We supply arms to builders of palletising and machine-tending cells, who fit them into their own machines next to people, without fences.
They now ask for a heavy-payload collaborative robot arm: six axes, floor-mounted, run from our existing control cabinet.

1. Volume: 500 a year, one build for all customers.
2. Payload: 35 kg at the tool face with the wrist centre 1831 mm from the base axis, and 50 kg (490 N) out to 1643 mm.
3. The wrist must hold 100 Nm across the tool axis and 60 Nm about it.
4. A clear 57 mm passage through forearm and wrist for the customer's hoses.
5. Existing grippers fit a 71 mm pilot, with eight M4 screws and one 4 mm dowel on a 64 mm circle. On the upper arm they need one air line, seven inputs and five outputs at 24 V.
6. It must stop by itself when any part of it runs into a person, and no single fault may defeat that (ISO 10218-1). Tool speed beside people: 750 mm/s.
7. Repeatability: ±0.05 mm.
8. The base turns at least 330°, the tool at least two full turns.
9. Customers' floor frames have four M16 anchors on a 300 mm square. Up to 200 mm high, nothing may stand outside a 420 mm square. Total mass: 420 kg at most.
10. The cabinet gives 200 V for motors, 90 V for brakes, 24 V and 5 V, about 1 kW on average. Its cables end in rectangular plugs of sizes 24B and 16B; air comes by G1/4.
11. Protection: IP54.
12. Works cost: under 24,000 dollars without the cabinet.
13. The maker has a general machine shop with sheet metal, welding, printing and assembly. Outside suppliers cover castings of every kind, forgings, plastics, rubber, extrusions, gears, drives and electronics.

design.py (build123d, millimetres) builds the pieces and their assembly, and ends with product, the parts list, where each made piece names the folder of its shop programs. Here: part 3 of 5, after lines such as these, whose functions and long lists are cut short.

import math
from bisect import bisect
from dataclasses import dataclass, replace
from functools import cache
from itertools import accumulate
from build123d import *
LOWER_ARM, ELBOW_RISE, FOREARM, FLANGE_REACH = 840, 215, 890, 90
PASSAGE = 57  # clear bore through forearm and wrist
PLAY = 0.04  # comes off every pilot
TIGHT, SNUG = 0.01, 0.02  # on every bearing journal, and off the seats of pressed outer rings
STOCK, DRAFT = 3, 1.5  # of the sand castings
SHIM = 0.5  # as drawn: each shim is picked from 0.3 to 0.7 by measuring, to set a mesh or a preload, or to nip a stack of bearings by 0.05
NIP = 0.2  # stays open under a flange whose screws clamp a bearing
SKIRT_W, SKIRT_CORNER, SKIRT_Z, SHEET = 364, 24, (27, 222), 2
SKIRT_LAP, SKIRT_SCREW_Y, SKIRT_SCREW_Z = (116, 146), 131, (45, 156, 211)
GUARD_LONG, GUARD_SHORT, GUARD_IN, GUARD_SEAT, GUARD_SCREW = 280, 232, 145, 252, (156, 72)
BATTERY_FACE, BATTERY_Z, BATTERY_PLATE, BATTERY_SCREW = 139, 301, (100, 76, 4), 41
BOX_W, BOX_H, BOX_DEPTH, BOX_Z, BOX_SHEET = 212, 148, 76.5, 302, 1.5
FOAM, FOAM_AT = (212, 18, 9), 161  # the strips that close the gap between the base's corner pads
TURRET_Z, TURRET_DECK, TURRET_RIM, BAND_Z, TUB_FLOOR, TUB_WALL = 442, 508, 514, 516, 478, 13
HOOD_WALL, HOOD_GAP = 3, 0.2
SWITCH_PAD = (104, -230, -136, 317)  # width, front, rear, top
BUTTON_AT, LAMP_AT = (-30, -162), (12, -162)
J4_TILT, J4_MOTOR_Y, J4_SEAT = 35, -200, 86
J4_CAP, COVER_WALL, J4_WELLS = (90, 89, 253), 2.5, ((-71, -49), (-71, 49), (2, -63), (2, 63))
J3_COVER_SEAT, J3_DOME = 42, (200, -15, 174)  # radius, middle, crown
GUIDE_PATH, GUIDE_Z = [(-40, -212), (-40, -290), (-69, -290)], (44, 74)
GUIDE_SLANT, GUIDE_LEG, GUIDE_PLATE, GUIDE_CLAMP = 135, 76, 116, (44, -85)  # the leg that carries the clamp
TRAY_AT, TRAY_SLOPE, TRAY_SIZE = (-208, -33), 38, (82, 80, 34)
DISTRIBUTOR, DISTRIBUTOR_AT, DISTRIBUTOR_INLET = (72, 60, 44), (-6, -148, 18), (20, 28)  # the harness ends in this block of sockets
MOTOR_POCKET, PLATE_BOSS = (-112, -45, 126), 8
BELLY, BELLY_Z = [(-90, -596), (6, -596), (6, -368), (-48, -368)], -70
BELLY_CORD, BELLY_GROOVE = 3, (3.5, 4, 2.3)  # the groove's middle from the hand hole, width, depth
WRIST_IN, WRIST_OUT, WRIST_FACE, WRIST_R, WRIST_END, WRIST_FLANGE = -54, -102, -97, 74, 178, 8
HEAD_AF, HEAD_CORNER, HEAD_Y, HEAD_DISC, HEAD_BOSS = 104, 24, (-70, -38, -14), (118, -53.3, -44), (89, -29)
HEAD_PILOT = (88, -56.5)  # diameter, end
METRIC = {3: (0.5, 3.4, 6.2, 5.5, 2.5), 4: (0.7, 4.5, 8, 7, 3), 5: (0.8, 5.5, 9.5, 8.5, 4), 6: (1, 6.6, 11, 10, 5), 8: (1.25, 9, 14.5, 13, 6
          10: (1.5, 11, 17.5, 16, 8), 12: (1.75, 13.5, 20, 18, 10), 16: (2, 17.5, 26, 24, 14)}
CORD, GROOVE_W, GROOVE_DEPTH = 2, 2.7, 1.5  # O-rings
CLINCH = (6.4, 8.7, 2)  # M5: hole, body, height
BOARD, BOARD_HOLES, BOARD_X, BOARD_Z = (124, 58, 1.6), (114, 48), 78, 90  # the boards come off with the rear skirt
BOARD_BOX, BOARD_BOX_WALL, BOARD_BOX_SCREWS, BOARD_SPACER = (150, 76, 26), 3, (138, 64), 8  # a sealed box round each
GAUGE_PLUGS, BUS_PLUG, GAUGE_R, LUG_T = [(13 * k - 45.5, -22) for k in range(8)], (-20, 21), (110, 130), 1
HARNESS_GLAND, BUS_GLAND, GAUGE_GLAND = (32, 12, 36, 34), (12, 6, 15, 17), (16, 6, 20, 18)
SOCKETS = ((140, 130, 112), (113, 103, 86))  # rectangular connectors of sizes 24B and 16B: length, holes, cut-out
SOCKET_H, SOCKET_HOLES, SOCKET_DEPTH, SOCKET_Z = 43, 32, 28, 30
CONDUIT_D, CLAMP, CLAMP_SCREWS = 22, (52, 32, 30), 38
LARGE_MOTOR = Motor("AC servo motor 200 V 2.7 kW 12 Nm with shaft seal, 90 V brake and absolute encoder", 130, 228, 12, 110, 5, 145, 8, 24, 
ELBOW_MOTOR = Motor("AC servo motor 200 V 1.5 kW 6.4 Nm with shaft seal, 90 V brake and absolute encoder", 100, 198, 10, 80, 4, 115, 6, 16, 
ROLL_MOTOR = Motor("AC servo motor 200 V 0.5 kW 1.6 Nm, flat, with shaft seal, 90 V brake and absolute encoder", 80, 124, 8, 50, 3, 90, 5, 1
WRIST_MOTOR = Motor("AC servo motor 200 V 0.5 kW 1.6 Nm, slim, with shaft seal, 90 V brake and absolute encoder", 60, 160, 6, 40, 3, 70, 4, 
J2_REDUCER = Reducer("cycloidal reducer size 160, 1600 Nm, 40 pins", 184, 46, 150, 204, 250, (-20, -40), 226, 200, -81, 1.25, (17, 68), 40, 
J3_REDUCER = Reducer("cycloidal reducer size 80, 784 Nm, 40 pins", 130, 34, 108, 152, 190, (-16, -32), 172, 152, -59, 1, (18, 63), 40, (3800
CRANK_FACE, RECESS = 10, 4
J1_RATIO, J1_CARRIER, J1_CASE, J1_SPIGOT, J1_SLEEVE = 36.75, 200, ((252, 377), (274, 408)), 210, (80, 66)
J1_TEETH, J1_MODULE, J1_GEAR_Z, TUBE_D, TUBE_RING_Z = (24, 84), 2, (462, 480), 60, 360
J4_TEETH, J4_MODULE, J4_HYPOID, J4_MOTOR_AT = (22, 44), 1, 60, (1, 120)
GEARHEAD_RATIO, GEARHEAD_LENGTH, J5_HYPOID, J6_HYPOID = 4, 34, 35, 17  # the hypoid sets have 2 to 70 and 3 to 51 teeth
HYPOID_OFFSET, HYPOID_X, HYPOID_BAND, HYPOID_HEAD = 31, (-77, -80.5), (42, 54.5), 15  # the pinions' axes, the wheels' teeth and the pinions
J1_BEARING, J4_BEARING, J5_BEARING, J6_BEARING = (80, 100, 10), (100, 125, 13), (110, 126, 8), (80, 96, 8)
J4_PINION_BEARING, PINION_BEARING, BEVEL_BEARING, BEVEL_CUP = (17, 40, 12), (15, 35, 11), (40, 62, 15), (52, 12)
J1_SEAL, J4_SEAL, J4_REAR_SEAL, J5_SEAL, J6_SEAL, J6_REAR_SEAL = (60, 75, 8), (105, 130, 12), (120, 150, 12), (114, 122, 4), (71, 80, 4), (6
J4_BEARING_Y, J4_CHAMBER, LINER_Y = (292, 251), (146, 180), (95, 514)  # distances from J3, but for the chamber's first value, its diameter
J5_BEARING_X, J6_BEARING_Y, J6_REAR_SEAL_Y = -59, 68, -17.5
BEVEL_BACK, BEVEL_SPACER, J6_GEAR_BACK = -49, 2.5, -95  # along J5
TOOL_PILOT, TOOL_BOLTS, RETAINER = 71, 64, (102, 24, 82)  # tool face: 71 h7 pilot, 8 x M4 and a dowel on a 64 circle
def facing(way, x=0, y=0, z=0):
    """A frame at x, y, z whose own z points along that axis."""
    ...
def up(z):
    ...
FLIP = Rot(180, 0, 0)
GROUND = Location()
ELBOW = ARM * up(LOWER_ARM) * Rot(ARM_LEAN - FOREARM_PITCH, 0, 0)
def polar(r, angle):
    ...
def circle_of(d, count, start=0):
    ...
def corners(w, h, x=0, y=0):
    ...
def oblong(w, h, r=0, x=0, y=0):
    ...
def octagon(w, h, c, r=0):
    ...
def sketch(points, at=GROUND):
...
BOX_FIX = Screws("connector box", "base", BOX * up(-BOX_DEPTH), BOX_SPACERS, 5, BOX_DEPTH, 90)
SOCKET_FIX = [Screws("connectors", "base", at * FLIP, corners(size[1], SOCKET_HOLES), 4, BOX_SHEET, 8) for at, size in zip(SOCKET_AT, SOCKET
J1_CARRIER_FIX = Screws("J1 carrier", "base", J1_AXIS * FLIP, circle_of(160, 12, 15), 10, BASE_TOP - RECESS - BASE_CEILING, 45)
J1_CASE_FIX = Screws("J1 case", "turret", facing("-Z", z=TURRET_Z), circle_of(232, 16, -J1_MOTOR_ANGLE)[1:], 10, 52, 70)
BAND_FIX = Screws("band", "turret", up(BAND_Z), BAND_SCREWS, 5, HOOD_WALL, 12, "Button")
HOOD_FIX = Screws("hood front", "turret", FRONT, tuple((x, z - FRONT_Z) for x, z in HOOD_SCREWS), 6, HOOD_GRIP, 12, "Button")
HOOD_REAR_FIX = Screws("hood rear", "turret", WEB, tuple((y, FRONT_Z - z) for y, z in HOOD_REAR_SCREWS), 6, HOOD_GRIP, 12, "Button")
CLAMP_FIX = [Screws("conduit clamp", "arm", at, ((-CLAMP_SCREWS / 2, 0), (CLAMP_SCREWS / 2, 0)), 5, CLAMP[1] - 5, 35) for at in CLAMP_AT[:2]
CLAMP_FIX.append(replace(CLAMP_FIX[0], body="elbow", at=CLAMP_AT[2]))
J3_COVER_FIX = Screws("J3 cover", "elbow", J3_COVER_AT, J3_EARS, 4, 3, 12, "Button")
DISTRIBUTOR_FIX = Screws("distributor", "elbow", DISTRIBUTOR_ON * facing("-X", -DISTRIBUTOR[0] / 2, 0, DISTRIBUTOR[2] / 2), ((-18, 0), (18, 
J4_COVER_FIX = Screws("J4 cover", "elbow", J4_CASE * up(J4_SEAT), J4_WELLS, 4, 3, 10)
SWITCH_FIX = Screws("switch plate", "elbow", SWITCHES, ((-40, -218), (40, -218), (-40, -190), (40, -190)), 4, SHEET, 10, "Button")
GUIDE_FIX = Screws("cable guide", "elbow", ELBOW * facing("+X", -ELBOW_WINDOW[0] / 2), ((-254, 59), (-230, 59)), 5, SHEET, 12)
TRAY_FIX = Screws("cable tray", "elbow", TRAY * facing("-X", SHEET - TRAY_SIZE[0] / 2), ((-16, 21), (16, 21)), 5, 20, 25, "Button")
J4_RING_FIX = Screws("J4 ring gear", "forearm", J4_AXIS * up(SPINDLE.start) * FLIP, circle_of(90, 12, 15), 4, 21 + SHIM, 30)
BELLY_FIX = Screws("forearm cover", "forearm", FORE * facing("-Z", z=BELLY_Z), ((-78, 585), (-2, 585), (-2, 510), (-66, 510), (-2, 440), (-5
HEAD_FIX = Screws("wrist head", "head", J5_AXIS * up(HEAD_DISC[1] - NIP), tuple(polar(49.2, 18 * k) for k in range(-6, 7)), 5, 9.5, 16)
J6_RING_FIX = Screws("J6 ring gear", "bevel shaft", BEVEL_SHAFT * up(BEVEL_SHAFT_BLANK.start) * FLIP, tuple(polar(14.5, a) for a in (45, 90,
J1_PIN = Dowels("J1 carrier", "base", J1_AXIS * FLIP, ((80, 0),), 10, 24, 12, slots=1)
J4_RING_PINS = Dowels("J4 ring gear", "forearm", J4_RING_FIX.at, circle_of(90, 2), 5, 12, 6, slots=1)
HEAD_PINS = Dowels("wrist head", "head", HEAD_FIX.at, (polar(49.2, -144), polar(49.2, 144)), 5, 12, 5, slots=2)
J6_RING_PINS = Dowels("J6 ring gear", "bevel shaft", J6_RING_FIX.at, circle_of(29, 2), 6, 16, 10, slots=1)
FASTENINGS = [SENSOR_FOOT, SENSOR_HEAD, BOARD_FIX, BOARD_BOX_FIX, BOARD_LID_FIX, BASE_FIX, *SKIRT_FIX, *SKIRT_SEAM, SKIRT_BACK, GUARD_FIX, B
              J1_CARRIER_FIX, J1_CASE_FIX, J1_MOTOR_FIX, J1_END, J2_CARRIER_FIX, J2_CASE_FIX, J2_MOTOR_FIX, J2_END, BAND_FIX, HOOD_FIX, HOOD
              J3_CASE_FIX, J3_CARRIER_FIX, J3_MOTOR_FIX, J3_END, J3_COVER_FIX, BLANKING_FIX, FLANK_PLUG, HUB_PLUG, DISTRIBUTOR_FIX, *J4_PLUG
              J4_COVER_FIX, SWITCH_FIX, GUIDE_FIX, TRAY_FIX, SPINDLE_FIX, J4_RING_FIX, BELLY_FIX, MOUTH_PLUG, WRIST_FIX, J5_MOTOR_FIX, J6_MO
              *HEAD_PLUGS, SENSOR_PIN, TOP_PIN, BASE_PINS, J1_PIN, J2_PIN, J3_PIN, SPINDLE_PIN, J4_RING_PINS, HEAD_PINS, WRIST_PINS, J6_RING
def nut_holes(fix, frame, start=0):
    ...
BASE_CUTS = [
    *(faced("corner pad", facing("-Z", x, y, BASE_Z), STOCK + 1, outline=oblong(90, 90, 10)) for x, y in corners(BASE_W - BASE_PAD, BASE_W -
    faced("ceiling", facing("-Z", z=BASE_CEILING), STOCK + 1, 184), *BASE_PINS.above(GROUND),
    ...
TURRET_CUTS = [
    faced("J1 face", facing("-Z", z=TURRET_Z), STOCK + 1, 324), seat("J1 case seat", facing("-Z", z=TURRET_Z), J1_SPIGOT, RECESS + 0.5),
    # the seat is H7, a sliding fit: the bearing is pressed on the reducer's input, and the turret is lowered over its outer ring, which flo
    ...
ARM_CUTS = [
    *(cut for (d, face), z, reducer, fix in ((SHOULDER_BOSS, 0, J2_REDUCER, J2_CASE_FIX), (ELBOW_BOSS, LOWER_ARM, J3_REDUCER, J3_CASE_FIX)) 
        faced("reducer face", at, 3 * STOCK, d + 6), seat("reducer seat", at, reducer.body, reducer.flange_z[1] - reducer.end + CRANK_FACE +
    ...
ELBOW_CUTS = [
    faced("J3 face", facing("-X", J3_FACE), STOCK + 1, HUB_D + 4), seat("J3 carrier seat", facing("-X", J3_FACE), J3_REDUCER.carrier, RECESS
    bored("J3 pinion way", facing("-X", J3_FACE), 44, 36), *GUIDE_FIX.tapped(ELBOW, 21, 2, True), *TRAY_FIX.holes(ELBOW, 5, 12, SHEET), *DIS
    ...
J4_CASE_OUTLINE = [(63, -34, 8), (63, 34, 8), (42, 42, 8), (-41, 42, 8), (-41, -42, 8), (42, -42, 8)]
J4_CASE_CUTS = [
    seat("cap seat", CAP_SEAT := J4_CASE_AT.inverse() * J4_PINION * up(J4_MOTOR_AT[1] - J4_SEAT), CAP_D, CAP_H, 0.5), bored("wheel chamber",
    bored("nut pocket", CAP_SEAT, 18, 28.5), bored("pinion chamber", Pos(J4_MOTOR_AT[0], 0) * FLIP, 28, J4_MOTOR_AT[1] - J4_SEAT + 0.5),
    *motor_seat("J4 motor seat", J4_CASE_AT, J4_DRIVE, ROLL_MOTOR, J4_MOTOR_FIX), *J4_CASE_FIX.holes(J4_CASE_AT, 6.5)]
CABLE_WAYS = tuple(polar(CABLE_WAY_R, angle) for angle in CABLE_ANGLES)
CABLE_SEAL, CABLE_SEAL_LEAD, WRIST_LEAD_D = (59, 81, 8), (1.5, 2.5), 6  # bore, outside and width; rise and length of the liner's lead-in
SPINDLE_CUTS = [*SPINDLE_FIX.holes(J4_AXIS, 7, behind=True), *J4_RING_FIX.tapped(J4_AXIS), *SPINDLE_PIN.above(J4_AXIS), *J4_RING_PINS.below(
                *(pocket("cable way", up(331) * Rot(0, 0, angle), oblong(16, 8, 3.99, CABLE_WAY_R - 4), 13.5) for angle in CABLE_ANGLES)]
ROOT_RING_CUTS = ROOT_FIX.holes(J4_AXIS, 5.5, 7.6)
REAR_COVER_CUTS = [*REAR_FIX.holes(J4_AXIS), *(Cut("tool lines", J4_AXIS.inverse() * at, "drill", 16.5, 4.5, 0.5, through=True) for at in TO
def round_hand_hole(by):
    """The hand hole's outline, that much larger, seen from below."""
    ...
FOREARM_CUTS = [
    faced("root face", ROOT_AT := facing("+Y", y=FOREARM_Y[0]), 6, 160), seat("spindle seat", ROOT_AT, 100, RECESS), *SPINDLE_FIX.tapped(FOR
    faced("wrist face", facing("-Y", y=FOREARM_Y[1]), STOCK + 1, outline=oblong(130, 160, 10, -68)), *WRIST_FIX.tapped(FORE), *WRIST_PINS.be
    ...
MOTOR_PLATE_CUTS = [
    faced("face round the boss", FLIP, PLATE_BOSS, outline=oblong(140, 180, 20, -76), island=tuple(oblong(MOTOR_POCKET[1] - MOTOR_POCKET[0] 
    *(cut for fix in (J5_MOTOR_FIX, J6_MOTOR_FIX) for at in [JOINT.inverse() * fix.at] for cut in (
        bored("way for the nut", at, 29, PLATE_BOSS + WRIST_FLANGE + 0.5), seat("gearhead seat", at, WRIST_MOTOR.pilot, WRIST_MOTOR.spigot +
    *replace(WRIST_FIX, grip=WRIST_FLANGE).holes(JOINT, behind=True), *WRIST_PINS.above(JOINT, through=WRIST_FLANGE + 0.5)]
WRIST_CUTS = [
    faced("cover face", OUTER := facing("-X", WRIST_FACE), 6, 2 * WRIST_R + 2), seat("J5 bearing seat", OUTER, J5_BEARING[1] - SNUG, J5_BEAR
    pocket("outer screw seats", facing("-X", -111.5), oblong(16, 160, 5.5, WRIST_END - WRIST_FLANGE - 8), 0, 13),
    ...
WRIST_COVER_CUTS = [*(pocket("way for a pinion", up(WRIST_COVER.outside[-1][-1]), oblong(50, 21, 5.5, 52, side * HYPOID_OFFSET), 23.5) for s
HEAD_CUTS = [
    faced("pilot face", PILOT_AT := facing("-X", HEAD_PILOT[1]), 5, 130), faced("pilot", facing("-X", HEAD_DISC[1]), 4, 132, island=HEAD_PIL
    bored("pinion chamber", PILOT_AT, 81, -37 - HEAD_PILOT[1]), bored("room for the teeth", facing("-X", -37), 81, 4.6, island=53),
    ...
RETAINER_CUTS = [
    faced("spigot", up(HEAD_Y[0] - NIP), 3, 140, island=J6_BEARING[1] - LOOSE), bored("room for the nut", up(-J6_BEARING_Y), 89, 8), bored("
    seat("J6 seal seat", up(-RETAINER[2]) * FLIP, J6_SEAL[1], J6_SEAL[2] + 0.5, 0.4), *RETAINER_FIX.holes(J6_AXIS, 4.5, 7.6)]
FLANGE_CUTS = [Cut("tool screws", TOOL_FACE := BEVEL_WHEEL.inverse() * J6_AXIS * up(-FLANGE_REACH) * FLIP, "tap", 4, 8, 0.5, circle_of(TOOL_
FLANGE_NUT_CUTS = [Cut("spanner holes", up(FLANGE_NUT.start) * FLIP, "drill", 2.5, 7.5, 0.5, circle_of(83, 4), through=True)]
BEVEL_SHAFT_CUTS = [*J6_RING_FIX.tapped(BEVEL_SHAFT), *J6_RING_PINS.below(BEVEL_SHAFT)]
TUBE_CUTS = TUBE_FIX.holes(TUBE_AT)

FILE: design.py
def make_rear_skirt():
    a, back, b = SKIRT_W / 2 + SHEET, SKIRT_W / 2, SKIRT_W / 2 - SKIRT_CORNER
    with BuildPart() as skirt:
        add(strip([(a, SKIRT_LAP[0]), (a, b - 1), (b + 1, back), (-b - 1, back), (-a, b - 1), (-a, SKIRT_LAP[0])], SHEET, SHEET, *SKIRT_Z))
        machine([cut for fix in (*SKIRT_FIX, *SKIRT_SEAM, SKIRT_BACK, BOARD_BOX_FIX) for cut in fix.holes(GROUND)])
    return skirt.part


def make_side_guard():
    low, wide = SKIRT_Z[1] + 1 - GUARD_SEAT, SKIRT_W / 2 - GUARD_IN
    with BuildPart() as guard:
        add(strip([(0, low), (0, SHEET), (-wide, SHEET)], SHEET, SHEET, -GUARD_LONG / 2, GUARD_LONG / 2, facing("-Y")))
        add(prism([(-GUARD_LONG / 2, low), (GUARD_LONG / 2, low), (GUARD_LONG / 2, low + 6), (GUARD_SHORT / 2, -4), (GUARD_SHORT / 2, 9), (-GUARD_SHORT / 2, 9),
                   (-GUARD_SHORT / 2, -4), (-GUARD_LONG / 2, low + 6)], -60, 9, facing("+X")), mode=Mode.INTERSECT)
        machine(GUARD_FIX.holes(GUARD_AT[0]))
    return guard.part


# ================================================================ base
def make_base():
    with BuildPart() as base:
        add(base_outside())
        add(base_room(), mode=Mode.SUBTRACT)
        machine(BASE_CUTS)
    return base.part


def make_connector_box():
    w, h, bend = BOX_W / 2, BOX_H / 2, 2 * BOX_SHEET + 0.5
    with BuildPart() as box:
        add(strip([(w, -BOX_DEPTH + 0.3), (w, 0), (-w, 0), (-w, -BOX_DEPTH + 0.3)], BOX_SHEET, BOX_SHEET, bend - h, h - bend, facing("-Y")))
        add(strip([(h, -BOX_DEPTH + 0.3), (h, 0), (-h, 0), (-h, -BOX_DEPTH + 0.3)], BOX_SHEET, BOX_SHEET, bend - w, w - bend, facing("+X")))
        for side in (1, -1):  # the sides reach on to close the corners
            add(prism(oblong(BOX_SHEET, BOX_H, 0, side * (w - BOX_SHEET / 2)), 0.3 - BOX_DEPTH, -bend - 0.5))
            add(prism(oblong(BOX_W - 2 * BOX_SHEET - 1.2, BOX_SHEET, 0, 0, side * (h - BOX_SHEET / 2)), 0.3 - BOX_DEPTH, -bend - 0.5))
        for at, size in zip(SOCKET_AT, SOCKETS):
            extrude(sketch(oblong(size[2], 35, 3), BOX.inverse() * at * up(1)), -4, mode=Mode.SUBTRACT)
        with Locations(BOX.inverse() * AIR_AT):
            Hole(8.2, 4)
        machine([*BOX_FIX.holes(BOX, start=BOX_DEPTH - BOX_SHEET), *(cut for fix in SOCKET_FIX for cut in fix.holes(BOX))])
    return box.part


def make_battery_cover():
    with BuildPart() as cover:
        extrude(sketch(octagon(*BATTERY_PLATE[:2], 12, 4)), BATTERY_PLATE[2])
        machine(BATTERY_FIX.holes(BATTERY))
    return cover.part


def turned_piece(shape, cuts=()):
    with BuildPart() as piece:
        turn(shape)
        machine(cuts)
    return piece.part


def make_cable_tube():
    return turned_piece(CABLE_TUBE, TUBE_CUTS)


def spur_gear(gear):
    wide, reach, z0, z1 = gear.keyway
    with BuildPart() as wheel:
        turn(gear.blank)
        add(tooth_gaps(gear.module, gear.teeth, gear.face[0] - 0.01, gear.face[1] + 0.01), mode=Mode.SUBTRACT)
        extrude(sketch(oblong(reach, wide, 0, reach / 2), up(z0)), z1 - z0, mode=Mode.SUBTRACT)
    return wheel.part


def make_j1_centre_gear():
    return spur_gear(J1_WHEEL)


def make_j1_pinion():
    return spur_gear(J1_SPUR)


# ================================================================ turret and lower arm
def make_turret():
    with BuildPart() as turret:
        add(turret_outside())
        machine(TURRET_CUTS)
    return turret.part


def make_j2_pinion():
    return spur_gear(J2_SPUR)


HOOD_CUTS = [replace(cut, d=8) for fix in (HOOD_FIX, HOOD_REAR_FIX) for cut in fix.holes(GROUND)]  # wide, for the casting's scatter


def make_hood():
    with BuildPart() as hood:
        add(hood_skin())
        add(hood_skin(HOOD_WALL), mode=Mode.SUBTRACT)
        add(hood_below(), mode=Mode.SUBTRACT)
        machine(HOOD_CUTS)
    return hood.part


def make_hood_band():
    with BuildPart() as band:
        add(band_skin())
        add(band_skin(HOOD_WALL), mode=Mode.SUBTRACT)
        add(band_beyond(), mode=Mode.SUBTRACT)
        machine(BAND_FIX.holes(GROUND))
    return band.part


def make_lower_arm():
    with BuildPart() as arm:
        add(arm_outside())
        add(arm_room(), mode=Mode.SUBTRACT)
        machine(ARM_CUTS)
    return arm.part


# ================================================================ elbow
def make_elbow_housing():
    with BuildPart() as elbow:
        add(elbow_outside())
        add(elbow_room(), mode=Mode.SUBTRACT)
        machine(ELBOW_CUTS)
    return elbow.part


def make_j3_pinion():
    return spur_gear(J3_SPUR)


@cache
def j3_cover_outside():
    with BuildPart() as outside:
        add(j3_cover_skin())
        add(behind(facing("-X", J3_COVER_SEAT)), mode=Mode.INTERSECT)
        add([prism(oblong(40, 20, 9.5, -10), 0, 3, at, DRAFT) for at in EAR_AT])
    return outside.part


def make_j3_motor_cover():
    with BuildPart() as cover:
        add(j3_cover_outside())
        add(j3_cover_skin(COVER_WALL), mode=Mode.SUBTRACT)
        machine(J3_COVER_FIX.holes(ELBOW))
    return cover.part


def j4_wells(d, z):
    return [rod(d, z, 200, Pos(*p), -1) for p in J4_WELLS]


@cache
def j4_cover_outside():
    return j4_cover_skin() - j4_wells(9, J4_SEAT + 3)


@cache
def j4_cover_room():
    return j4_cover_skin(COVER_WALL) - j4_wells(9 + 2 * COVER_WALL - 1, J4_SEAT - 1)


def make_j4_motor_cover():
    with BuildPart() as cover:
        add(j4_cover_outside())
        add(j4_cover_room(), mode=Mode.SUBTRACT)
        machine(J4_COVER_FIX.holes(J4_CASE))
    return cover.part


def make_j4_gear_case():
    with BuildPart() as case:
        extrude(sketch(J4_CASE_OUTLINE), J4_MOTOR_AT[1] - J4_SEAT)
        machine(J4_CASE_CUTS)
    return case.part


def make_bearing_cap():
    return turned_piece(BEARING_CAP)


def make_j4_pinion():
    return spur_gear(J4_SPUR)


def make_j4_wheel():
    return spur_gear(J4_WHEEL)


def make_root_ring():
    return turned_piece(ROOT_RING, ROOT_RING_CUTS)


def make_rear_cover():
    return turned_piece(REAR_COVER, REAR_COVER_CUTS)


def make_switch_plate():
    wide, front, rear, _ = SWITCH_PAD
    with BuildPart() as plate:
        add(strip([(rear + 10, -7.5), (rear + 10, SHEET), (front + 2, SHEET)], SHEET, SHEET, 2 - wide / 2, wide / 2 - 2, facing("+X")))
        with Locations((*BUTTON_AT, SHEET), (*LAMP_AT, SHEET)):
            Hole(8.2, 4)
        machine(SWITCH_FIX.holes(SWITCHES))
    return plate.part


def make_cable_guide():
    with BuildPart() as guide:
        add(strip([tuple((GUIDE_FACE * Pos(GUIDE_LEG, 0)).position)[:2], *GUIDE_PATH[::-1]], SHEET, SHEET, *GUIDE_Z))
        extrude(sketch([(12, -GUIDE_Z[0]), (12, -GUIDE_PLATE, 8), (GUIDE_LEG, -GUIDE_PLATE, 8), (GUIDE_LEG, -GUIDE_Z[0])], GUIDE_FACE), -SHEET)
        machine([*GUIDE_FIX.holes(ELBOW), *nut_holes(CLAMP_FIX[2], ELBOW, -SHEET)])
    return guide.part


BUFFER_AT = TRAY * Pos(0, TRAY_SIZE[1] / 2) * Rot(TRAY_SLOPE - 90, 0, 0) * Pos(-16, 24)


def make_cable_tray():
    wide, long, deep = TRAY_SIZE
    lip = polar(44, TRAY_SLOPE - 90)
    with BuildPart() as tray:
        add(strip([(wide / 2, -deep), (wide / 2, 0), (-wide / 2, 0), (-wide / 2, -deep)], SHEET, SHEET, 8 - long / 2, long / 2 - 8, facing("-Y")))
        add(strip([(lip[0] + long / 2, lip[1]), (long / 2, 0), (-long / 2, 0)], SHEET, SHEET, 4.5 - wide / 2, wide / 2 - 4.5, facing("+X")))
        extrude(sketch(oblong(16, 10, 2, -2, -24), up(1)), -4, mode=Mode.SUBTRACT)
        with Locations(TRAY.inverse() * BUFFER_AT):
            Hole(4.5, 4)
        machine(nut_holes(TRAY_FIX, TRAY))
    return tray.part


# ================================================================ forearm and wrist
def make_j4_spindle():
    return turned_piece(SPINDLE, SPINDLE_CUTS)


def make_cable_seal():
    """It lies on the spindle's web, and the liner squeezes it against the bore and round the four wrist leads."""
    (bore, outside, wide), (rise, run) = CABLE_SEAL, CABLE_SEAL_LEAD
    with BuildPart() as seal:
        revolve(section([(bore / 2 + rise, 0), (outside / 2, 0), (outside / 2, wide - run), (outside / 2 - rise / 2, wide), (bore / 2, wide), (bore / 2, run)]), Axis.Z)
        with Locations(*((*p, wide) for p in CABLE_WAYS)):
            Hole(WRIST_LEAD_D / 2)  # a knife slits it from the rim to each hole, to lay the lead in; the slits are left out
    return seal.part


def make_forearm():
    with BuildPart() as forearm:
        add(forearm_outside())
        add(forearm_room(), mode=Mode.SUBTRACT)
        machine(FOREARM_CUTS)
    return forearm.part


def make_forearm_cover():
    with BuildPart() as cover:
        extrude(sketch([(x, -y, 12) for x, y in BELLY]), SHEET)
        machine(BELLY_FIX.holes(BELLY_FIX.at))
    return cover.part


def make_liner():
    with BuildPart() as liner:
        with BuildSketch():
            Circle(PASSAGE / 2 + 2)
            Circle(PASSAGE / 2, mode=Mode.SUBTRACT)
        extrude(amount=LINER_Y[1] - LINER_Y[0])
    return liner.part


def make_motor_plate():
    with BuildPart() as plate:
        extrude(sketch(joint_outline(), up(-PLATE_BOSS)), PLATE_BOSS + WRIST_FLANGE)
        machine(MOTOR_PLATE_CUTS)
    return plate.part


def make_wrist_case():
    with BuildPart() as case:
        add(wrist_outside())
        machine(WRIST_CUTS)
    return case.part


def make_wrist_cover():
    return turned_piece(WRIST_COVER, WRIST_COVER_CUTS)


def make_j5_seal_ring():
    return turned_piece(J5_SEAL_RING)


def flat_shim(size, cuts=()):
    with BuildPart() as shim:
        with BuildSketch():
            Circle(size[1] / 2)
            Circle(size[0] / 2, mode=Mode.SUBTRACT)
        extrude(amount=SHIM)
        machine(cuts)
    return shim.part


def make_j4_gear_shim():
    return flat_shim(J4_GEAR_SHIM)


def make_j4_preload_shim():
    return flat_shim(J4_PRELOAD_SHIM, [Cut("screws and pins", GROUND, "drill", 5.2, 1, 1, J4_RING_FIX.points + J4_RING_PINS.points)])


def make_j5_shim():
    return flat_shim(J5_SHIM)


def make_j6_shim():
    return flat_shim(J6_SHIM)


def make_pinion_spacer():
    return turned_piece(PINION_SPACER)


def make_outer_spacer():
    return turned_piece(OUTER_SPACER)


def bevel_gear(blank, bevel, cuts):
    with BuildPart() as gear:
        turn(blank)
        add(bevel.gaps(), mode=Mode.SUBTRACT)
        machine(cuts)
    return gear.part


def make_bevel_shaft():
    return bevel_gear(BEVEL_SHAFT_BLANK, BEVEL_PINION, BEVEL_SHAFT_CUTS)


def make_wrist_head():
    with BuildPart() as head:
        add(head_outside())
        machine(HEAD_CUTS)
    return head.part


def make_tool_flange():
    return bevel_gear(TOOL_FLANGE, BEVEL_GEAR, FLANGE_CUTS)


def make_flange_nut():
    return turned_piece(FLANGE_NUT, FLANGE_NUT_CUTS)


def make_flange_sleeve():
    return turned_piece(FLANGE_SLEEVE)

RETAINER_OUTLINE = octagon(RETAINER[0], RETAINER[0], RETAINER[1] - 0.6, 5)


def make_retainer():
    with BuildPart() as retainer:
        extrude(sketch(RETAINER_OUTLINE, up(-RETAINER[2])), RETAINER[2] - J6_BEARING_Y)
        machine(RETAINER_CUTS)
    return retainer.part


# ================================================================ bought parts, to their catalogue sizes
def ring(bore, outside, z0, z1):
    return spun([(bore / 2, z0), (outside / 2, z0), (outside / 2, z1), (bore / 2, z1)])


def o_ring_groove(bore, z, way):
    return ring(bore - 0.4, bore - 0.4 + 2 * GROOVE_W, z + way * 0.1, z - way * GROOVE_DEPTH)


def o_ring_at(frame, z, way):
    return frame * up(z - way * (GROOVE_DEPTH - CORD / 2))


@cache
def make_o_ring(bore, cord=CORD):
    with BuildPart() as o_ring:
        Torus((bore + cord) / 2, cord / 2)
    return o_ring.part


def make_cover_o_ring():
    path = sketch(round_hand_hole(BELLY_GROOVE[0])).outer_wire()
    with BuildPart() as o_ring:
        with BuildSketch(Plane(path @ 0, z_dir=path % 0)):
            Circle(BELLY_CORD / 2)
        sweep(path=path)
    return o_ring.part


@cache
def make_fastener(piece):
    """A socket screw, bearing on z = 0 with its shank toward -z, or a dowel pin that stands on z = 0."""
    head, d, length = piece.split()[0], *map(int, piece.split()[-1].lstrip("M").split("x"))
    with BuildPart() as part:
        if head == "Dowel":
            revolve(section([(0, 0), (0.4 * d, 0), (d / 2, d / 10), (d / 2, length - d / 10), (0.4 * d, length), (0, length)]), Axis.Z)
        else:
            r, wide, key, tip = d / 2, METRIC[d][3] / 2, METRIC[d][4], min(0.12 * d, 0.6)
            dome = {4: 3.8, 5: 4.75, 6: 5.25, 8: 7}.get(d)
            crown = {"Cap": lambda: [(r, 0), (wide, 0), (wide, 0.9 * d), (wide - 0.09 * d, d)], "Set": lambda: [(r, 0)], "Sunk": lambda: [(r, -0.62 * d), (1.12 * d, 0)],
                     "Button": lambda: [(r, 0), (dome, 0), (dome, 0.08 * d), (0.85 * dome, 0.3 * d), (0.45 * dome, 0.55 * d)]}[head]()
            revolve(section([(0, -length), (r - tip, -length), (r, tip - length), *crown, (0, crown[-1][1])]), Axis.Z)
            with BuildSketch(Plane.XY.offset(crown[-1][1])):
                RegularPolygon((key if head == "Cap" else 0.6 * d if head != "Set" else d / 2) / 2, 6, major_radius=False)
            extrude(amount=-0.55 * d if head == "Cap" else -0.35 * d, mode=Mode.SUBTRACT)
    return part.part


@cache
def make_ring(bore, outside, wide):
    """A washer, shim, spacer or sleeve."""
    with BuildPart() as part:
        add(ring(bore, outside, 0, wide))
    return part.part


@cache
def make_nut(d, across, high):
    with BuildPart() as nut:
        with BuildSketch():
            RegularPolygon(across / 2, 6, major_radius=False)
            Circle(d / 2, mode=Mode.SUBTRACT)
        extrude(amount=high)
    return nut.part


def make_clinch_nut():
    with BuildPart() as nut:
        revolve(section([(2.5, -0.9), (CLINCH[0] / 2, -0.9), (CLINCH[0] / 2, 0), (CLINCH[1] / 2, 0), (CLINCH[1] / 2, CLINCH[2]), (2.5, CLINCH[2])]), Axis.Z)
    return nut.part


@cache
def make_bearing_ring(size, outer, balls=0):
    """With `balls`, their diameter, the row goes with the inner ring and runs in the outer ring's groove."""
    bore, outside, wide = size
    race = bore + 0.32 * (outside - bore)
    with BuildPart() as part:
        add(ring(race + 0.1, outside, 0, wide) if outer else ring(bore, race, 0, wide))
        if balls:
            with Locations((0, 0, wide / 2)):
                Torus((bore + outside) / 4, (balls + 0.1 * outer) / 2, mode=Mode.SUBTRACT if outer else Mode.ADD)
    return part.part


@cache
def make_taper_ring(outer):
    """The cone with its rollers, whose back face is z = 0, or the cup."""
    (bore, outside, wide), (race, cup) = BEVEL_BEARING, BEVEL_CUP
    with BuildPart() as part:
        add(ring(race + 0.1, outside, wide - cup, wide) if outer else ring(bore, race, 0, wide))
    return part.part


@cache
def make_lip_seal(size):
    """Its back is z = 0; the open side faces the grease."""
    bore, outside, wide = size
    r, rim, t = bore / 2, outside / 2, min(wide / 4, 1.5)
    with BuildPart() as seal:
        revolve(section([(r + 0.6, 0), (rim, 0), (rim, wide), (rim - t, wide), (rim - t, t), (r + t + 0.3, t), (r + t, 0.8 * wide), (r, 0.8 * wide), (r, 0.5 * wide)]), Axis.Z)
    return seal.part


def make_lock_nut():
    """It bears on z = 0."""
    d, outside, wide = PINION_NUT
    with BuildPart() as nut:
        revolve(section([(d / 2, -wide), (outside / 2, -wide), (outside / 2, -1.2), (outside / 2 - 2, 0), (d / 2, 0)]), Axis.Z)
        with PolarLocations(outside / 2, 4):
            Box(4, 4, 3 * wide, mode=Mode.SUBTRACT)
    return nut.part


@cache
def make_gland(size, bore, holes=((0, 0),)):
    """A cable gland, done up on what it holds; the panel's face is z = 0."""
    d, thread_length, across, high = size
    with BuildPart() as part:
        revolve(section([(0, -thread_length), (d / 2, -thread_length), (d / 2, 0.7 * high), (0.5 * across - 1, 0.7 * high), (0.5 * across - 1, high, 0.1 * across), (0, high)]), Axis.Z)
        for z0, z1 in ((0, 0.2), (0.35, 0.7)):
            with BuildSketch(Plane.XY.offset(z0 * high)):
                RegularPolygon(across / 2, 6, major_radius=False)
            extrude(amount=(z1 - z0) * high)
        add([rod(bore, -thread_length, high, Pos(*p)) for p in holes], mode=Mode.SUBTRACT)
    return part.part


def motor_sections(motor):
    """Where stator, brake and encoder end."""
    return -round(0.6 * motor.length), -round(0.82 * motor.length), -motor.length


@cache
def make_stator(motor):
    a, back = motor.square, motor_sections(motor)[0]
    corner = a - (motor.bolt_circle - METRIC[motor.screw][2] - 1) / math.sqrt(2)
    with BuildPart() as stator:
        extrude(sketch(octagon(a, a, a / 16)), -motor.flange)
        extrude(sketch(octagon(a, a, corner)), back)
        add(rod(motor.pilot - PLAY, 0, motor.spigot))
        add([rod(0.56 * a + 1, back + 8, -motor.flange - 2), rod(motor.shaft + 6.1, back, motor.spigot), o_ring_groove(motor.pilot + 3, 0, 1)], mode=Mode.SUBTRACT)
        with PolarLocations(motor.bolt_circle / 2, 4, 45):
            Hole(METRIC[motor.screw][1] / 2, motor.flange + 0.1)
    return stator.part


@cache
def make_rotor(motor):
    """Shaft with its key, magnet stack, brake disc and code disc."""
    (back, brake, _), (wide, high) = motor_sections(motor), motor.key
    with BuildPart() as rotor:
        add([rod(motor.shaft, 0, motor.reach), rod(motor.shaft + 6, back - 2, motor.collar), rod(motor.shaft / 2, brake - 9, back), rod(0.56 * motor.square, back + 8.5, -motor.flange - 2.5)])
        add([rod(0.62 * motor.square, (back + brake) / 2 - 2, (back + brake) / 2 + 2), rod(0.4 * motor.square, brake - 9, brake - 8)])
        extrude(sketch(oblong(2 * high + 2, wide - 0.02, 0, motor.shaft / 2 - 1), up(motor.collar + 1.5)), motor.reach - motor.collar - 4)
        add(rod(motor.end_screw, motor.reach - 2.4 * motor.end_screw - 2, motor.reach), mode=Mode.SUBTRACT)
    return rotor.part


def socket_spot(motor, encoder):
    """The mouth of the power or the encoder socket, which faces away from the shaft's end."""
    _, brake, end = motor_sections(motor)
    return (0, 0.38 * motor.square, end + 4) if encoder else (0.42 * motor.square + motor.socket / 2, 0, brake + 2)


@cache
def make_brake(motor):
    (back, end, _), a, (x, _, z) = motor_sections(motor), motor.square, socket_spot(motor, False)
    with BuildPart() as brake:
        add(rod(0.8 * a, end, back))
        extrude(sketch(oblong(0.16 * a + motor.socket, 0.28 * a, 1.5, x), up(z)), back - z - 2)
        add([rod(0.62 * a + 1, (back + end) / 2 - 2.3, (back + end) / 2 + 2.3), rod(motor.shaft + 7, end, back)], mode=Mode.SUBTRACT)
    return brake.part


@cache
def make_encoder(motor):
    (_, back, end), a, (_, y, z) = motor_sections(motor), motor.square, socket_spot(motor, True)
    with BuildPart() as encoder:
        revolve(section([(0, end), (0.31 * a, end, 4), (0.31 * a, back), (0, back)]), Axis.Z)
        extrude(sketch(oblong(0.2 * a, 0.2 * a, 1.5, 0, y), up(z)), back - z - 3)
        add(rod(0.4 * a + 3, back - 11, back), mode=Mode.SUBTRACT)
    return encoder.part


def reducer_rings(reducer):
    return reducer.bore + (reducer.carrier_bolts - reducer.bore) // 3, reducer.body + 3


def make_reducer_case(reducer, frame, fix):
    (front, rear), r, end = reducer.flange_z, reducer.carrier / 2 + 0.05, reducer.end
    with BuildPart() as case:
        revolve(section([(r, -7), (reducer.nose / 2, -7), (reducer.nose / 2, front), (reducer.flange / 2, front, 2), (reducer.flange / 2, rear), ((reducer.body - PLAY) / 2, rear),
                         ((reducer.body - PLAY) / 2, end + 1), (reducer.body / 2 - 1, end), (r, end), (r, end + 18), (r - 7, end + 18), (r - 7, -26), (r, -26)]), Axis.Z)
        add(o_ring_groove(reducer_rings(reducer)[1], rear, -1), mode=Mode.SUBTRACT)
        machine(fix.holes(frame))
    return case.part


def make_reducer_carrier(reducer, frame, fix, pin):
    r, end = (reducer.carrier - PLAY) / 2, reducer.end
    with BuildPart() as carrier:
        revolve(section([(reducer.bore / 2, 0), (r - 1, 0), (r, -1), (r, -25.95), (r - 7, -25.95), (r - 7, end + 17.95), (r, end + 17.95), (r, end), (reducer.bore / 2, end)]), Axis.Z)
        add([rod(20.1, end, end + 30, at) for at in cranks(reducer, GROUND, 0)] + [rod(24, end + 12, end + 18, at) for at in cranks(reducer, GROUND, 0)], mode=Mode.SUBTRACT)
        add(o_ring_groove(reducer_rings(reducer)[0], 0, 1), mode=Mode.SUBTRACT)
        machine(fix.tapped(frame) + pin.below(frame))
    return carrier.part


@cache
def make_crank(reducer):
    """A crankshaft with its spur gear; the discs and pins that it drives stay undrawn."""
    top = reducer.end - 1
    with BuildPart() as crank:
        add(rod(reducer.module * (reducer.teeth[1] + 2), top - CRANK_FACE, top))
        add(tooth_gaps(reducer.module, reducer.teeth[1], top - CRANK_FACE - 1, top + 1), mode=Mode.SUBTRACT)
        add([rod(20, top, top + 30.9), rod(23.8, top + 13.1, top + 18.9)])
    return crank.part


J1_RINGS, TUBE_RING = (110, J1_SPIGOT + 3), (TUBE_D - 1, 3)


def make_j1_case():
    (low, foot), (high, step) = J1_CASE
    r, z = J1_CARRIER / 2 + 0.05, J1_AXIS.position.Z
    with BuildPart() as case:
        revolve(section([(x, y - z, *more) for x, y, *more in [
            (r, foot), (low / 2, foot, 2), (low / 2, step), (high / 2, step, 2), (high / 2, TURRET_Z), ((J1_SPIGOT - PLAY) / 2, TURRET_Z), ((J1_SPIGOT - PLAY) / 2, TURRET_Z + RECESS),
            (45.2, TURRET_Z + RECESS), (45.2, 437), (r, 437), (r, 414), (r - 7, 414), (r - 7, 394), (r, 394)]]), Axis.Z)
        add(o_ring_groove(J1_RINGS[1], TURRET_Z - z, 1), mode=Mode.SUBTRACT)
        machine(J1_CASE_FIX.holes(J1_AXIS, 14, 17))
    return case.part


def make_j1_carrier():
    r = (J1_CARRIER - PLAY) / 2
    with BuildPart() as carrier:
        revolve(section([(33, 0), (r - 1, 0), (r, 1), (r, 23.95), (r - 7, 23.95), (r - 7, 44.05), (r, 44.05), (r, 66), (40.05, 66), (40.05, 50), (44, 50), (44, 40), (33, 40)]), Axis.Z)
        add(o_ring_groove(J1_RINGS[0], 0, -1), mode=Mode.SUBTRACT)
        machine(J1_CARRIER_FIX.tapped(J1_AXIS) + J1_PIN.below(J1_AXIS))
    return carrier.part


def make_j1_sleeve():
    r, bore = J1_SLEEVE[0] / 2, J1_SLEEVE[1] / 2
    with BuildPart() as sleeve:
        revolve(section([(bore, -51.9), (43.8, -51.9), (43.8, -42.1), (r, -42.1), (r, -25), (45, -25), (45, 0), (r + TIGHT / 2, 0), (r + TIGHT / 2, 27.5), (r - 0.5, 28), (bore, 28)]), Axis.Z)
        extrude(sketch(oblong(8, 9.98, 0, r - 1), up(0)), 16)
    return sleeve.part


def keyed_bore(d, key, z0, z1):
    return [rod(d + 0.02, z0, z1), prism(oblong(d / 2 + key[1] + 0.2, key[0], 0, (d / 2 + key[1] + 0.2) / 2), z0, z1)]


def make_gearhead_case():
    """It is clamped between the motor, whose face is z = 0, and the motor plate; the planets stay undrawn."""
    m, long = WRIST_MOTOR, GEARHEAD_LENGTH
    with BuildPart() as case:
        extrude(sketch(octagon(m.square, m.square, m.square / 16)), long)
        add(rod(m.pilot - PLAY, long, long + m.spigot))
        add([rod(m.pilot, 0, m.spigot + 1), rod(18.1, 0, long), rod(24.1, 8.95, 15.05), rod(32.1, 21.95, 28.05), rod(25.1, 22, long + m.spigot), o_ring_groove(m.pilot + 3, long, 1)], mode=Mode.SUBTRACT)
        add([rod(METRIC[m.screw][1], 0, long, Pos(*p)) for p in circle_of(m.bolt_circle, 4, 45)], mode=Mode.SUBTRACT)
    return case.part


def make_gearhead_sun():
    m = WRIST_MOTOR
    with BuildPart() as sun:
        add([rod(18, m.collar, 21.8), rod(24, 9, 15)])
        add(keyed_bore(m.shaft, m.key, m.collar, m.reach + 0.5), mode=Mode.SUBTRACT)
    return sun.part


def make_gearhead_output():
    with BuildPart() as output:
        add([rod(25, 22, 43), rod(32, 22, 28)])
        add(keyed_bore(PINION_TAIL[0], (4, 1.5), PINION_TAIL[1] - 0.5, 43), mode=Mode.SUBTRACT)
    return output.part


# The hypoid sets are lapped in pairs. Their teeth stay undrawn: a pinion is drawn to its tips, and a ring gear to its roots.
def make_j4_hypoid_pinion():
    z0, z1, journal_end = J4_WHEEL.blank.start, J4_WHEEL.blank.outside[-1][-1], J4_PINION_BEARING_Z[1] + J4_PINION_BEARING[2]
    with BuildPart() as pinion:
        add([rod(8, z0 - 5, z0 + 0.3), rod(10, z0 + 0.3, z1 + 0.3), rod(J4_PINION_BEARING[0] + TIGHT, z1 + 0.3, journal_end)])
        revolve(section([(0, journal_end), (11, journal_end), (11, journal_end + 3), (7.5, 58), (8.5, 58), (8.2, 73), (0, 73)]), Axis.Z)
        extrude(sketch(oblong(2.4, 2.98, 0, 4.8), up(z0 + 2)), z1 - z0 - 4)
    return pinion.part


def make_wrist_hypoid_pinion():
    (tail, start), nut, journal, head = PINION_TAIL, PINION_BEARING_Z[0], (PINION_BEARING[0] + TIGHT) / 2, HYPOID_HEAD / 2
    toe, heel = (FOREARM - GEARHEAD_FACE + GEARHEAD_LENGTH - math.sqrt(r ** 2 - HYPOID_OFFSET ** 2) for r in HYPOID_BAND)
    with BuildPart() as pinion:
        revolve(section([(0, start), (tail / 2 - 0.5, start), (tail / 2, start + 0.5), (tail / 2, nut - 6.5), (PINION_NUT[0] / 2, nut - 6.5), (PINION_NUT[0] / 2, nut + 0.3), (journal, nut + 0.3),
                         (journal, PINION_END), (9.5, PINION_END), (9.5, PINION_END + 6), (head - 0.5, heel - 6), (head - 0.5, heel), (head, heel), (head - 0.3, toe), (0, toe)]), Axis.Z)
        add(make_pinion_key().moved(PINION_KEY_AT), mode=Mode.SUBTRACT)
    return pinion.part


def make_pinion_key():
    wide, long = PINION_KEY
    with BuildPart() as key:
        with BuildSketch():
            SlotOverall(long, wide, rotation=90)
        extrude(amount=wide)
    return key.part


def make_j4_ring_gear():
    face, land, end = -J4_MOTOR_Y + 9, J4_REAR_SEAL[0] / 2, SPINDLE.start - SHIM
    with BuildPart() as gear:
        revolve(section([(40, 171), (land - 0.5, 171), (land, 171.5), (land, 184), (52, 184), (52, face + 6), (57, face + 6), (57, face), (70, face), (70, face + 16), (54, face + 16),
                         (54, J4_GEAR_SEAT), (J4_BEARING[0] / 2, J4_GEAR_SEAT), (J4_BEARING[0] / 2, end), (40, end)]), Axis.Z)
        machine(J4_RING_FIX.holes(J4_AXIS, 50, 7.6) + J4_RING_PINS.above(J4_AXIS, SHIM))
    return gear.part


def make_j5_ring_gear():
    """Its rim is the journal of J5's bearing and takes the head's screws in blind holes; its hub holds the cups of the bevel shaft."""
    roots, back, end, journal = HYPOID_X[0] + HYPOID_HEAD / 2 + 0.2, J5_BEARING_X - J5_BEARING[2], HEAD_DISC[1] - NIP, (J5_BEARING[0] + TIGHT) / 2
    cup, wide, hub, pilot = (BEVEL_BEARING[1] - SNUG) / 2, BEVEL_BEARING[2], 34.5, HEAD_PILOT[0] / 2
    near, far = BEVEL_BEARING_X[0] - wide, BEVEL_BEARING_X[1] + wide
    with BuildPart() as gear:
        revolve(section([(hub, roots), (57.5, roots), (57.5, back), (journal, back), (journal, end - 0.5), (journal - 0.5, end), (pilot, end), (pilot, -61), (hub, -61), (hub, near + BEVEL_CUP[1]),
                         (cup, near + BEVEL_CUP[1]), (cup, near), (27, near), (27, far), (cup, far), (cup, far - BEVEL_CUP[1]), (hub, far - BEVEL_CUP[1])]), Axis.Z)
        machine(HEAD_FIX.tapped(J5_AXIS) + HEAD_PINS.below(J5_AXIS))
    return gear.part


def make_j6_ring_gear():
    roots, floor, heads, pilot = HYPOID_X[1] - HYPOID_HEAD / 2 - 0.2, BEVEL_SHAFT_BLANK.start - NIP, BEVEL_SHAFT_BLANK.start - J6_RING_FIX.grip, BEVEL_BEARING[0] / 2 + 0.015
    with BuildPart() as gear:
        revolve(section([(0, floor), (pilot, floor), (pilot, BEVEL_SHIM_X[2]), (25, BEVEL_SHIM_X[2]), (31, roots), (HYPOID_BAND[1], roots), (HYPOID_BAND[1], J6_GEAR_BACK),
                         (23, J6_GEAR_BACK), (23, heads), (0, heads)]), Axis.Z)
        machine(J6_RING_FIX.holes(BEVEL_SHAFT) + J6_RING_PINS.above(BEVEL_SHAFT, NIP, J6_RING_FIX.grip))
    return gear.part


def make_strain_gauge():
    with BuildPart() as gauge:
        extrude(sketch(oblong(16, 14, 1)), 1)
    return gauge.part


CELLS, CELL_LENGTH, LID, BATTERY_DEPTH = corners(27.5, 27.5), 50, (55, 3), 60
CELL_AT = [BATTERY * Pos(*p, -CELL_LENGTH - LID[1]) for p in CELLS]


def make_battery_case():
    with BuildPart() as case:
        extrude(sketch(oblong(68, 68, 7.5)), -2)
        extrude(sketch(oblong(60, 60, 7.5)), -BATTERY_DEPTH)
        extrude(sketch(oblong(LID[0] + 0.4, LID[0] + 0.4, 13.2)), -LID[1], mode=Mode.SUBTRACT)
        add([rod(26.4, -CELL_LENGTH - LID[1], 0, Pos(*p)) for p in CELLS], mode=Mode.SUBTRACT)
    return case.part


def make_battery_lid():
    """It links the cells in series and keeps their poles off the steel cover."""
    with BuildPart() as lid:
        extrude(sketch(oblong(LID[0], LID[0], 13)), -LID[1])
    return lid.part


def make_cell():
    with BuildPart() as cell:
        add([rod(26, 0, 48.5), rod(7, 48.5, CELL_LENGTH)])
    return cell.part


def make_socket(size):
    wide, holes, half = size[0], size[1], size[2] / 2 - 1
    with BuildPart() as socket:
        extrude(sketch(oblong(wide, SOCKET_H, 4)), 6)
        extrude(sketch(oblong(holes - 9, SOCKET_H - 1, 3)), SOCKET_DEPTH)
        extrude(sketch(oblong(2 * half, 34, 2)), -14)
        extrude(sketch([(half, 17, 2), (-half, 17, 2), (-half, -17, 2), (half - 8, -17), (half, -9)], up(SOCKET_DEPTH)), -14, mode=Mode.SUBTRACT)
        add([rod(4, 0, 6, Pos(*p)) for p in corners(holes, SOCKET_HOLES)], mode=Mode.SUBTRACT)
    return socket.part


def make_distributor():
    """The potted block on the harness's end, with its gland and a keyed socket for each lead of the upper arm."""
    with BuildPart() as block:
        extrude(sketch(oblong(*DISTRIBUTOR[:2], 4)), DISTRIBUTOR[2])
        add([rod(CONDUIT_D + 8, 0, 14, INLET), *(rod(13, 0, 6, at) for at in OUTLETS)])
        machine(DISTRIBUTOR_FIX.tapped(DISTRIBUTOR_ON))
    return block.part


def make_panel_part(crown):
    """A button, lamp or union with an M16 x 1 neck; the panel's face is z = 0."""
    with BuildPart() as part:
        revolve(section([(0, -24), (7, -24), (7, -13), (8, -13), (8, 0), *crown, (0, crown[-1][1])]), Axis.Z)
    return part.part


BUTTON = [(14, 0), (14, 10), (8, 12), (8, 22), (17, 22), (17, 34, 8), (4, 37)]
LAMP = [(17, 0), (17, 42, 14), (1, 43)]
JACK = [(10, 0), (10, 4), (9, 4), (9, 16)]
G14 = (13.157, 1.337)  # the air port: G1/4 to ISO 228, diameter and pitch
UNION = [(11, 0), (11, 6), (9.5, 6), (9.5, 20), (G14[0] / 2, 20), (G14[0] / 2, 8)]


def make_pipe_clamp():
    wide, high, long = CLAMP
    with BuildPart() as clamp:
        extrude(sketch(oblong(wide, long, 3)), high)
        add(rod(CONDUIT_D, -long, long, facing("+Y", z=high / 2)), mode=Mode.SUBTRACT)
        with Locations(*((x, 0, high) for x in (-CLAMP_SCREWS / 2, CLAMP_SCREWS / 2))):
            CounterBoreHole(2.75, 4.75, 5, high)
    return clamp.part


def make_buffer():
    with BuildPart() as buffer:
        revolve(section([(0, -12), (4, -12), (4, 0), (20, 0), (20, 20, 2), (0, 20)]), Axis.Z)
    return buffer.part


BOARD_BOX_THREADS = [Cut("board", GROUND, "tap", 3, 6, 0, corners(*BOARD_HOLES), through=True), Cut("lid", up(BOARD_BOX[2] - BOARD_SPACER), "tap", 4, 9, 0, corners(*BOARD_BOX_SCREWS)),
                     Cut("feet", up(-BOARD_SPACER) * FLIP, "tap", 4, 8, 0, corners(*BOARD_BOX_SCREWS)),
                     *(Cut("gland", at, "tap", size[0], BOARD_BOX_WALL + 1, through=True, fine=1.5) for at, size in ((BUS_ENTRY, BUS_GLAND), (GAUGE_ENTRY, GAUGE_GLAND)))]


def make_board_box():
    """The board lies on z = 0."""
    (wide, high, deep), wall, floor = BOARD_BOX, BOARD_BOX_WALL, -BOARD_SPACER
    with BuildPart() as box:
        extrude(sketch(oblong(wide, high, 5), up(floor)), deep)
        extrude(sketch(octagon(wide - 2 * wall, high - 2 * wall - 2, 12), up(floor + wall)), deep, mode=Mode.SUBTRACT)
        add([rod(7, floor, 0, Pos(*p)) for p in corners(*BOARD_HOLES)])
        machine(BOARD_BOX_THREADS)
    return box.part


def make_board_box_lid():
    with BuildPart() as lid:
        extrude(sketch(oblong(*BOARD_BOX[:2], 5)), BOARD_BOX_WALL)
        add([rod(METRIC[4][1], 0, BOARD_BOX_WALL, Pos(*p)) for p in corners(*BOARD_BOX_SCREWS)], mode=Mode.SUBTRACT)
    return lid.part


def make_foam_strip():
    with BuildPart() as foam:
        extrude(sketch(oblong(*FOAM[:2])), FOAM[2])
    return foam.part


def make_earth_lug():
    with BuildPart() as lug:
        add(ring(6.4, 12, 0, LUG_T))
        extrude(sketch(oblong(5, 6, 0, 0, -7.5)), LUG_T)
        add(rod(4, 9, 18, facing("-Y", z=2)))
    return lug.part


# ================================================================ assembly
def fasteners(piece):
    return [place * make_fastener(piece) for fix in FASTENINGS if fix.piece == piece for place in fix.places]


def names(*fixes):
    """The copies that those fastenings are made of."""
    return [f"{fix.piece}-{sum(len(f.points) for f in FASTENINGS[:FASTENINGS.index(fix)] if f.piece == fix.piece) + k + 1}" for fix in fixes for k in range(len(fix.points))]


def each(piece, last, first=1):
    return [f"{piece}-{k}" for k in range(first, last + 1)]


def one(*pieces, copy=1):
    return [f"{piece}-{copy}" for piece in pieces]


def motor(kind, copy=1):
    """The standing parts of a motor."""
    return one(f"{kind} motor stator", f"{kind} motor brake", f"{kind} motor encoder", copy=copy)


def rings(bearing, copy=1):
    return one(f"{bearing} inner ring", f"{bearing} outer ring", copy=copy)


def point(frame, x=0, y=0, z=0):
    return [round(v, 4) for v in (frame * Pos(x, y, z)).position]


def way(frame, x=0, y=0, z=1):
    return [round(v, 7) for v in ((frame * Pos(x, y, z)).position - frame.position).normalized()]


def thread(d, frame, length, male=False, pitch=None):
    return {"male": male, "d": d, "pitch": pitch or METRIC[d][0], "from": point(frame), "to": point(frame, z=-length)}


def threads(cuts):
    return [thread(cut.d, cut.at * Pos(*p), cut.depth, pitch=cut.pitch) for cut in cuts if cut.kind == "tap" for p in cut.points]


def turned_thread(shape, male):
    d, pitch, z0, z1 = shape.thread
    return [thread(d, up(z1), z1 - z0, male, pitch)]


def gland(bought, size, grams):
    return {"bought": f"cable gland M{size[0]} x 1.5, IP68, {bought}", "finish": "black plastic", "material": "PA6", "grams": grams, "threads": [thread(size[0], GROUND, size[1], True, 1.5)]}


def put(copies, frame=GROUND, travel=300):
    """They come from where the frame's z points; with a negative travel, from the other side."""
    return {"put": copies, "from": way(frame, z=travel), "travel": abs(travel)}


def driven(*fixes):
    """Screws and pins come straight in, along the way that their driver takes."""
    return [put(names(fix), fix.at, 600 if fix in (BASE_FIX, BAND_FIX) else fix.length + 12) for fix in fixes]


def group(name, steps, frame, travel):
    return [{"group": name, "steps": steps}, put([f"@{name}"], frame, travel)]


def motor_group(name, kind, copy, drive, ring_, parts, end):
    """A motor with its O-ring and pinion, built aside and lowered into its seat."""
    steps = [{"put": [*motor(kind, copy), f"{kind} motor rotor-{copy}"]}, *(put([part], drive, 150) for part in (*ring_, *parts)), *driven(end)]
    return group(name, steps, drive, -330)


def hinge(name, on, moves, frame, *travel):
    return {"name": name, "type": "hinge", "on": on, "moves": moves, "at": point(frame), "axis": way(frame), **({"range": list(travel)} if travel else {})}


def facing_back(frame, size):
    """A lip seal that lies from the frame's origin toward +z, and whose grease is on the -z side."""
    return frame * up(size[2]) * FLIP * make_lip_seal(size)


def geared(follows, drive, ratio, follower, driver, **more):
    return {"follows": follows, "drive": drive, "ratio": ratio, "between": [follower, driver], **more}


def unit(bought, finish, grams, **more):
    return {"bought": bought, "finish": finish, "material": "steel", "grams": grams, **more}


def motor_pieces(kind, m):
    parts = zip(("stator", "rotor", "brake", "encoder"), ("black paint", "steel", "black paint", "#c8281e plastic"), m.grams)
    pieces = {f"{kind} motor {part}": unit(m.name, finish, grams) for part, finish, grams in parts}
    pieces[f"{kind} motor rotor"]["threads"] = [thread(m.end_screw, up(m.reach), 2.4 * m.end_screw + 2)]
    return pieces


def bearing_pieces(name, bought, grams=None):
    return {f"{name} {side} ring": unit(bought, "steel", round(grams * share)) if grams else {"bought": bought} for side, share in (("inner", 0.4), ("outer", 0.6))}


def lip_seal(size, finish="black rubber"):
    return {"bought": "FKM rotary shaft lip seal {} x {} x {}".format(*size) + ", slim section, made to order" * (size[2] < 5), "finish": finish, "material": "rubber FKM"}


GREEN, BLACK, SLATE = "#6cc24a paint", "#17181c paint", "#2b2e38 paint"
PLATE, STEEL_SHEET, GEAR_STEEL, BAR, CAST_ALLOY = "structural steel S355", "steel DC01", "case-hardening steel 16MnCr5", "aluminium 6061-T6", "aluminium A356"
MADE = {
    "Floor plate": (PLATE, BLACK), "Sensor body": ("alloy steel 42CrMo4", "blackened steel"), "Top plate": (PLATE, "blackened steel"), "Sensor board": ("FR4", "green plastic"),
    "Front skirt": (STEEL_SHEET, SLATE), "Rear skirt": (STEEL_SHEET, SLATE), "Side guard": (STEEL_SHEET, BLACK), "Base": ("cast iron", BLACK), "Connector box": (STEEL_SHEET, SLATE),
    "Battery cover": (STEEL_SHEET, SLATE), "Cable tube": ("steel C45", "blackened steel"), "J1 centre gear": (GEAR_STEEL, "steel"), "J1 pinion": (GEAR_STEEL, "steel"),
    "Turret": ("ductile iron", GREEN), "J2 pinion": (GEAR_STEEL, "steel"), "Hood": ("ABS", "#6cc24a plastic"), "Hood band": ("ABS", "#6cc24a plastic"), "Lower arm": ("ductile iron", GREEN),
    "Elbow housing": (CAST_ALLOY, GREEN), "J3 pinion": (GEAR_STEEL, "steel"), "J3 motor cover": ("ABS", "#6cc24a plastic"), "J4 motor cover": ("ABS", "#17181c plastic"),
    "J4 gear case": (BAR, "aluminium"), "Bearing cap": ("steel C45", "steel"), "J4 pinion": (GEAR_STEEL, "steel"), "J4 wheel": (GEAR_STEEL, "steel"), "Root ring": (BAR, BLACK), "Rear cover": (BAR, GREEN),
    "Switch plate": (STEEL_SHEET, BLACK), "Cable guide": (STEEL_SHEET, BLACK), "Cable tray": (STEEL_SHEET, BLACK), "J4 spindle": ("alloy steel 42CrMo4", "blackened steel"),
    "Forearm": (CAST_ALLOY, GREEN), "Forearm cover": ("aluminium 5052-H32", GREEN), "Liner": (BAR, "black anodised aluminium"), "Motor plate": (BAR, GREEN), "Wrist case": (CAST_ALLOY, GREEN),
    "Wrist cover": (BAR, GREEN), "J5 seal ring": (GEAR_STEEL, "steel"), "J5 shim": (STEEL_SHEET, "steel"), "Pinion spacer": ("steel C45", "steel"), "Outer spacer": ("steel C45", "steel"),
    "Bevel shaft": (GEAR_STEEL, "steel"), "Flange sleeve": ("alloy steel 42CrMo4", "blackened steel"), "Wrist head": (CAST_ALLOY, GREEN), "Tool flange": (GEAR_STEEL, "blackened steel"),
    "Retainer": ("steel C45", "blackened steel"), "Flange nut": ("steel C45", "steel"), "J6 shim": (STEEL_SHEET, "steel"), "J4 gear shim": (STEEL_SHEET, "steel"), "J4 preload shim": (STEEL_SHEET, "steel"),
    "Cable seal": ("rubber NBR", "black rubber")}
J1_REDUCER_NAME = "hollow cycloidal reducer size 120, 1176 Nm, 36.75:1, tilting moment 3920 Nm"
HYPOID_SETS, GEARHEAD_NAME = [f"hypoid reducer set {ratio}:1, lapped" for ratio in (J4_HYPOID, J5_HYPOID, J6_HYPOID)], f"planetary reducer size 60, {GEARHEAD_RATIO}:1, 20 Nm, short, with keyed hollow output"
LARGE_DRIVES, WRIST_DRIVES = (J1_DRIVE, J2_DRIVE), (J5_DRIVE, J6_DRIVE)
J4_PINION_BEARING_AT, PINION_BEARING_AT = [J4_PINION * up(z) for z in J4_PINION_BEARING_Z], [drive * up(z) for drive in WRIST_DRIVES for z in PINION_BEARING_Z]
BEVEL_BEARING_AT = [J5_AXIS * up(BEVEL_BEARING_X[0]) * FLIP, J5_AXIS * up(BEVEL_BEARING_X[1])]

J4_BEARING_AT = [J4_AXIS * up(y - J4_BEARING[2]) for y in J4_BEARING_Y]
MOTOR_RINGS = [m.pilot + 3 for m in (LARGE_MOTOR, ELBOW_MOTOR, ROLL_MOTOR, WRIST_MOTOR)]
J2_RINGS, J3_RINGS = reducer_rings(J2_REDUCER), reducer_rings(J3_REDUCER)
O_RINGS = {"Large motor O-ring": MOTOR_RINGS[0], "Elbow motor O-ring": MOTOR_RINGS[1], "Roll motor O-ring": MOTOR_RINGS[2], "Wrist motor O-ring": MOTOR_RINGS[3],
           "J1 carrier O-ring": J1_RINGS[0], "J1 case O-ring": J1_RINGS[1], "J2 carrier O-ring": J2_RINGS[0], "J2 case O-ring": J2_RINGS[1], "J3 carrier O-ring": J3_RINGS[0], "J3 case O-ring": J3_RINGS[1],
           "Wrist cover O-ring": COVER_GROOVE[0]}
NUT_AT = [J4_PINION * up(J4_WHEEL.blank.start - 4), BUFFER_AT * up(-SHEET - 4)]
BUTTON_ON, LAMP_ON = (SWITCHES * Pos(*p, SHEET) for p in (BUTTON_AT, LAMP_AT))
J2_BACK, J2_FORE, J3_DOWN, J3_RANGE = 80, 135, 58, 338


def cable(d, *legs, finish="black rubber"):
    """A cable through the points of each leg (body, frame, points); a point with six numbers also gives the heading there."""
    stops = [(body, Vector(point(frame, *p[:3])), way(frame, *p[3:]) if p[3:] else None) for body, frame, *points in legs for p in points]
    through = []
    for k, (body, here, heading) in enumerate(stops):
        a, b = here - stops[max(k - 1, 0)][1], stops[min(k + 1, len(stops) - 1)][1] - here
        heading = heading or (a * b.length ** 2 + b * a.length ** 2 if a.length * b.length else a + b).normalized()
        through.append([body, [round(v, 2) for v in here], [round(v, 4) for v in heading]])
    return {"d": d, "finish": finish, "through": through}


def plugged(body, drive, m, encoder=False):
    return body, drive, (*socket_spot(m, encoder), 0, 0, 1)
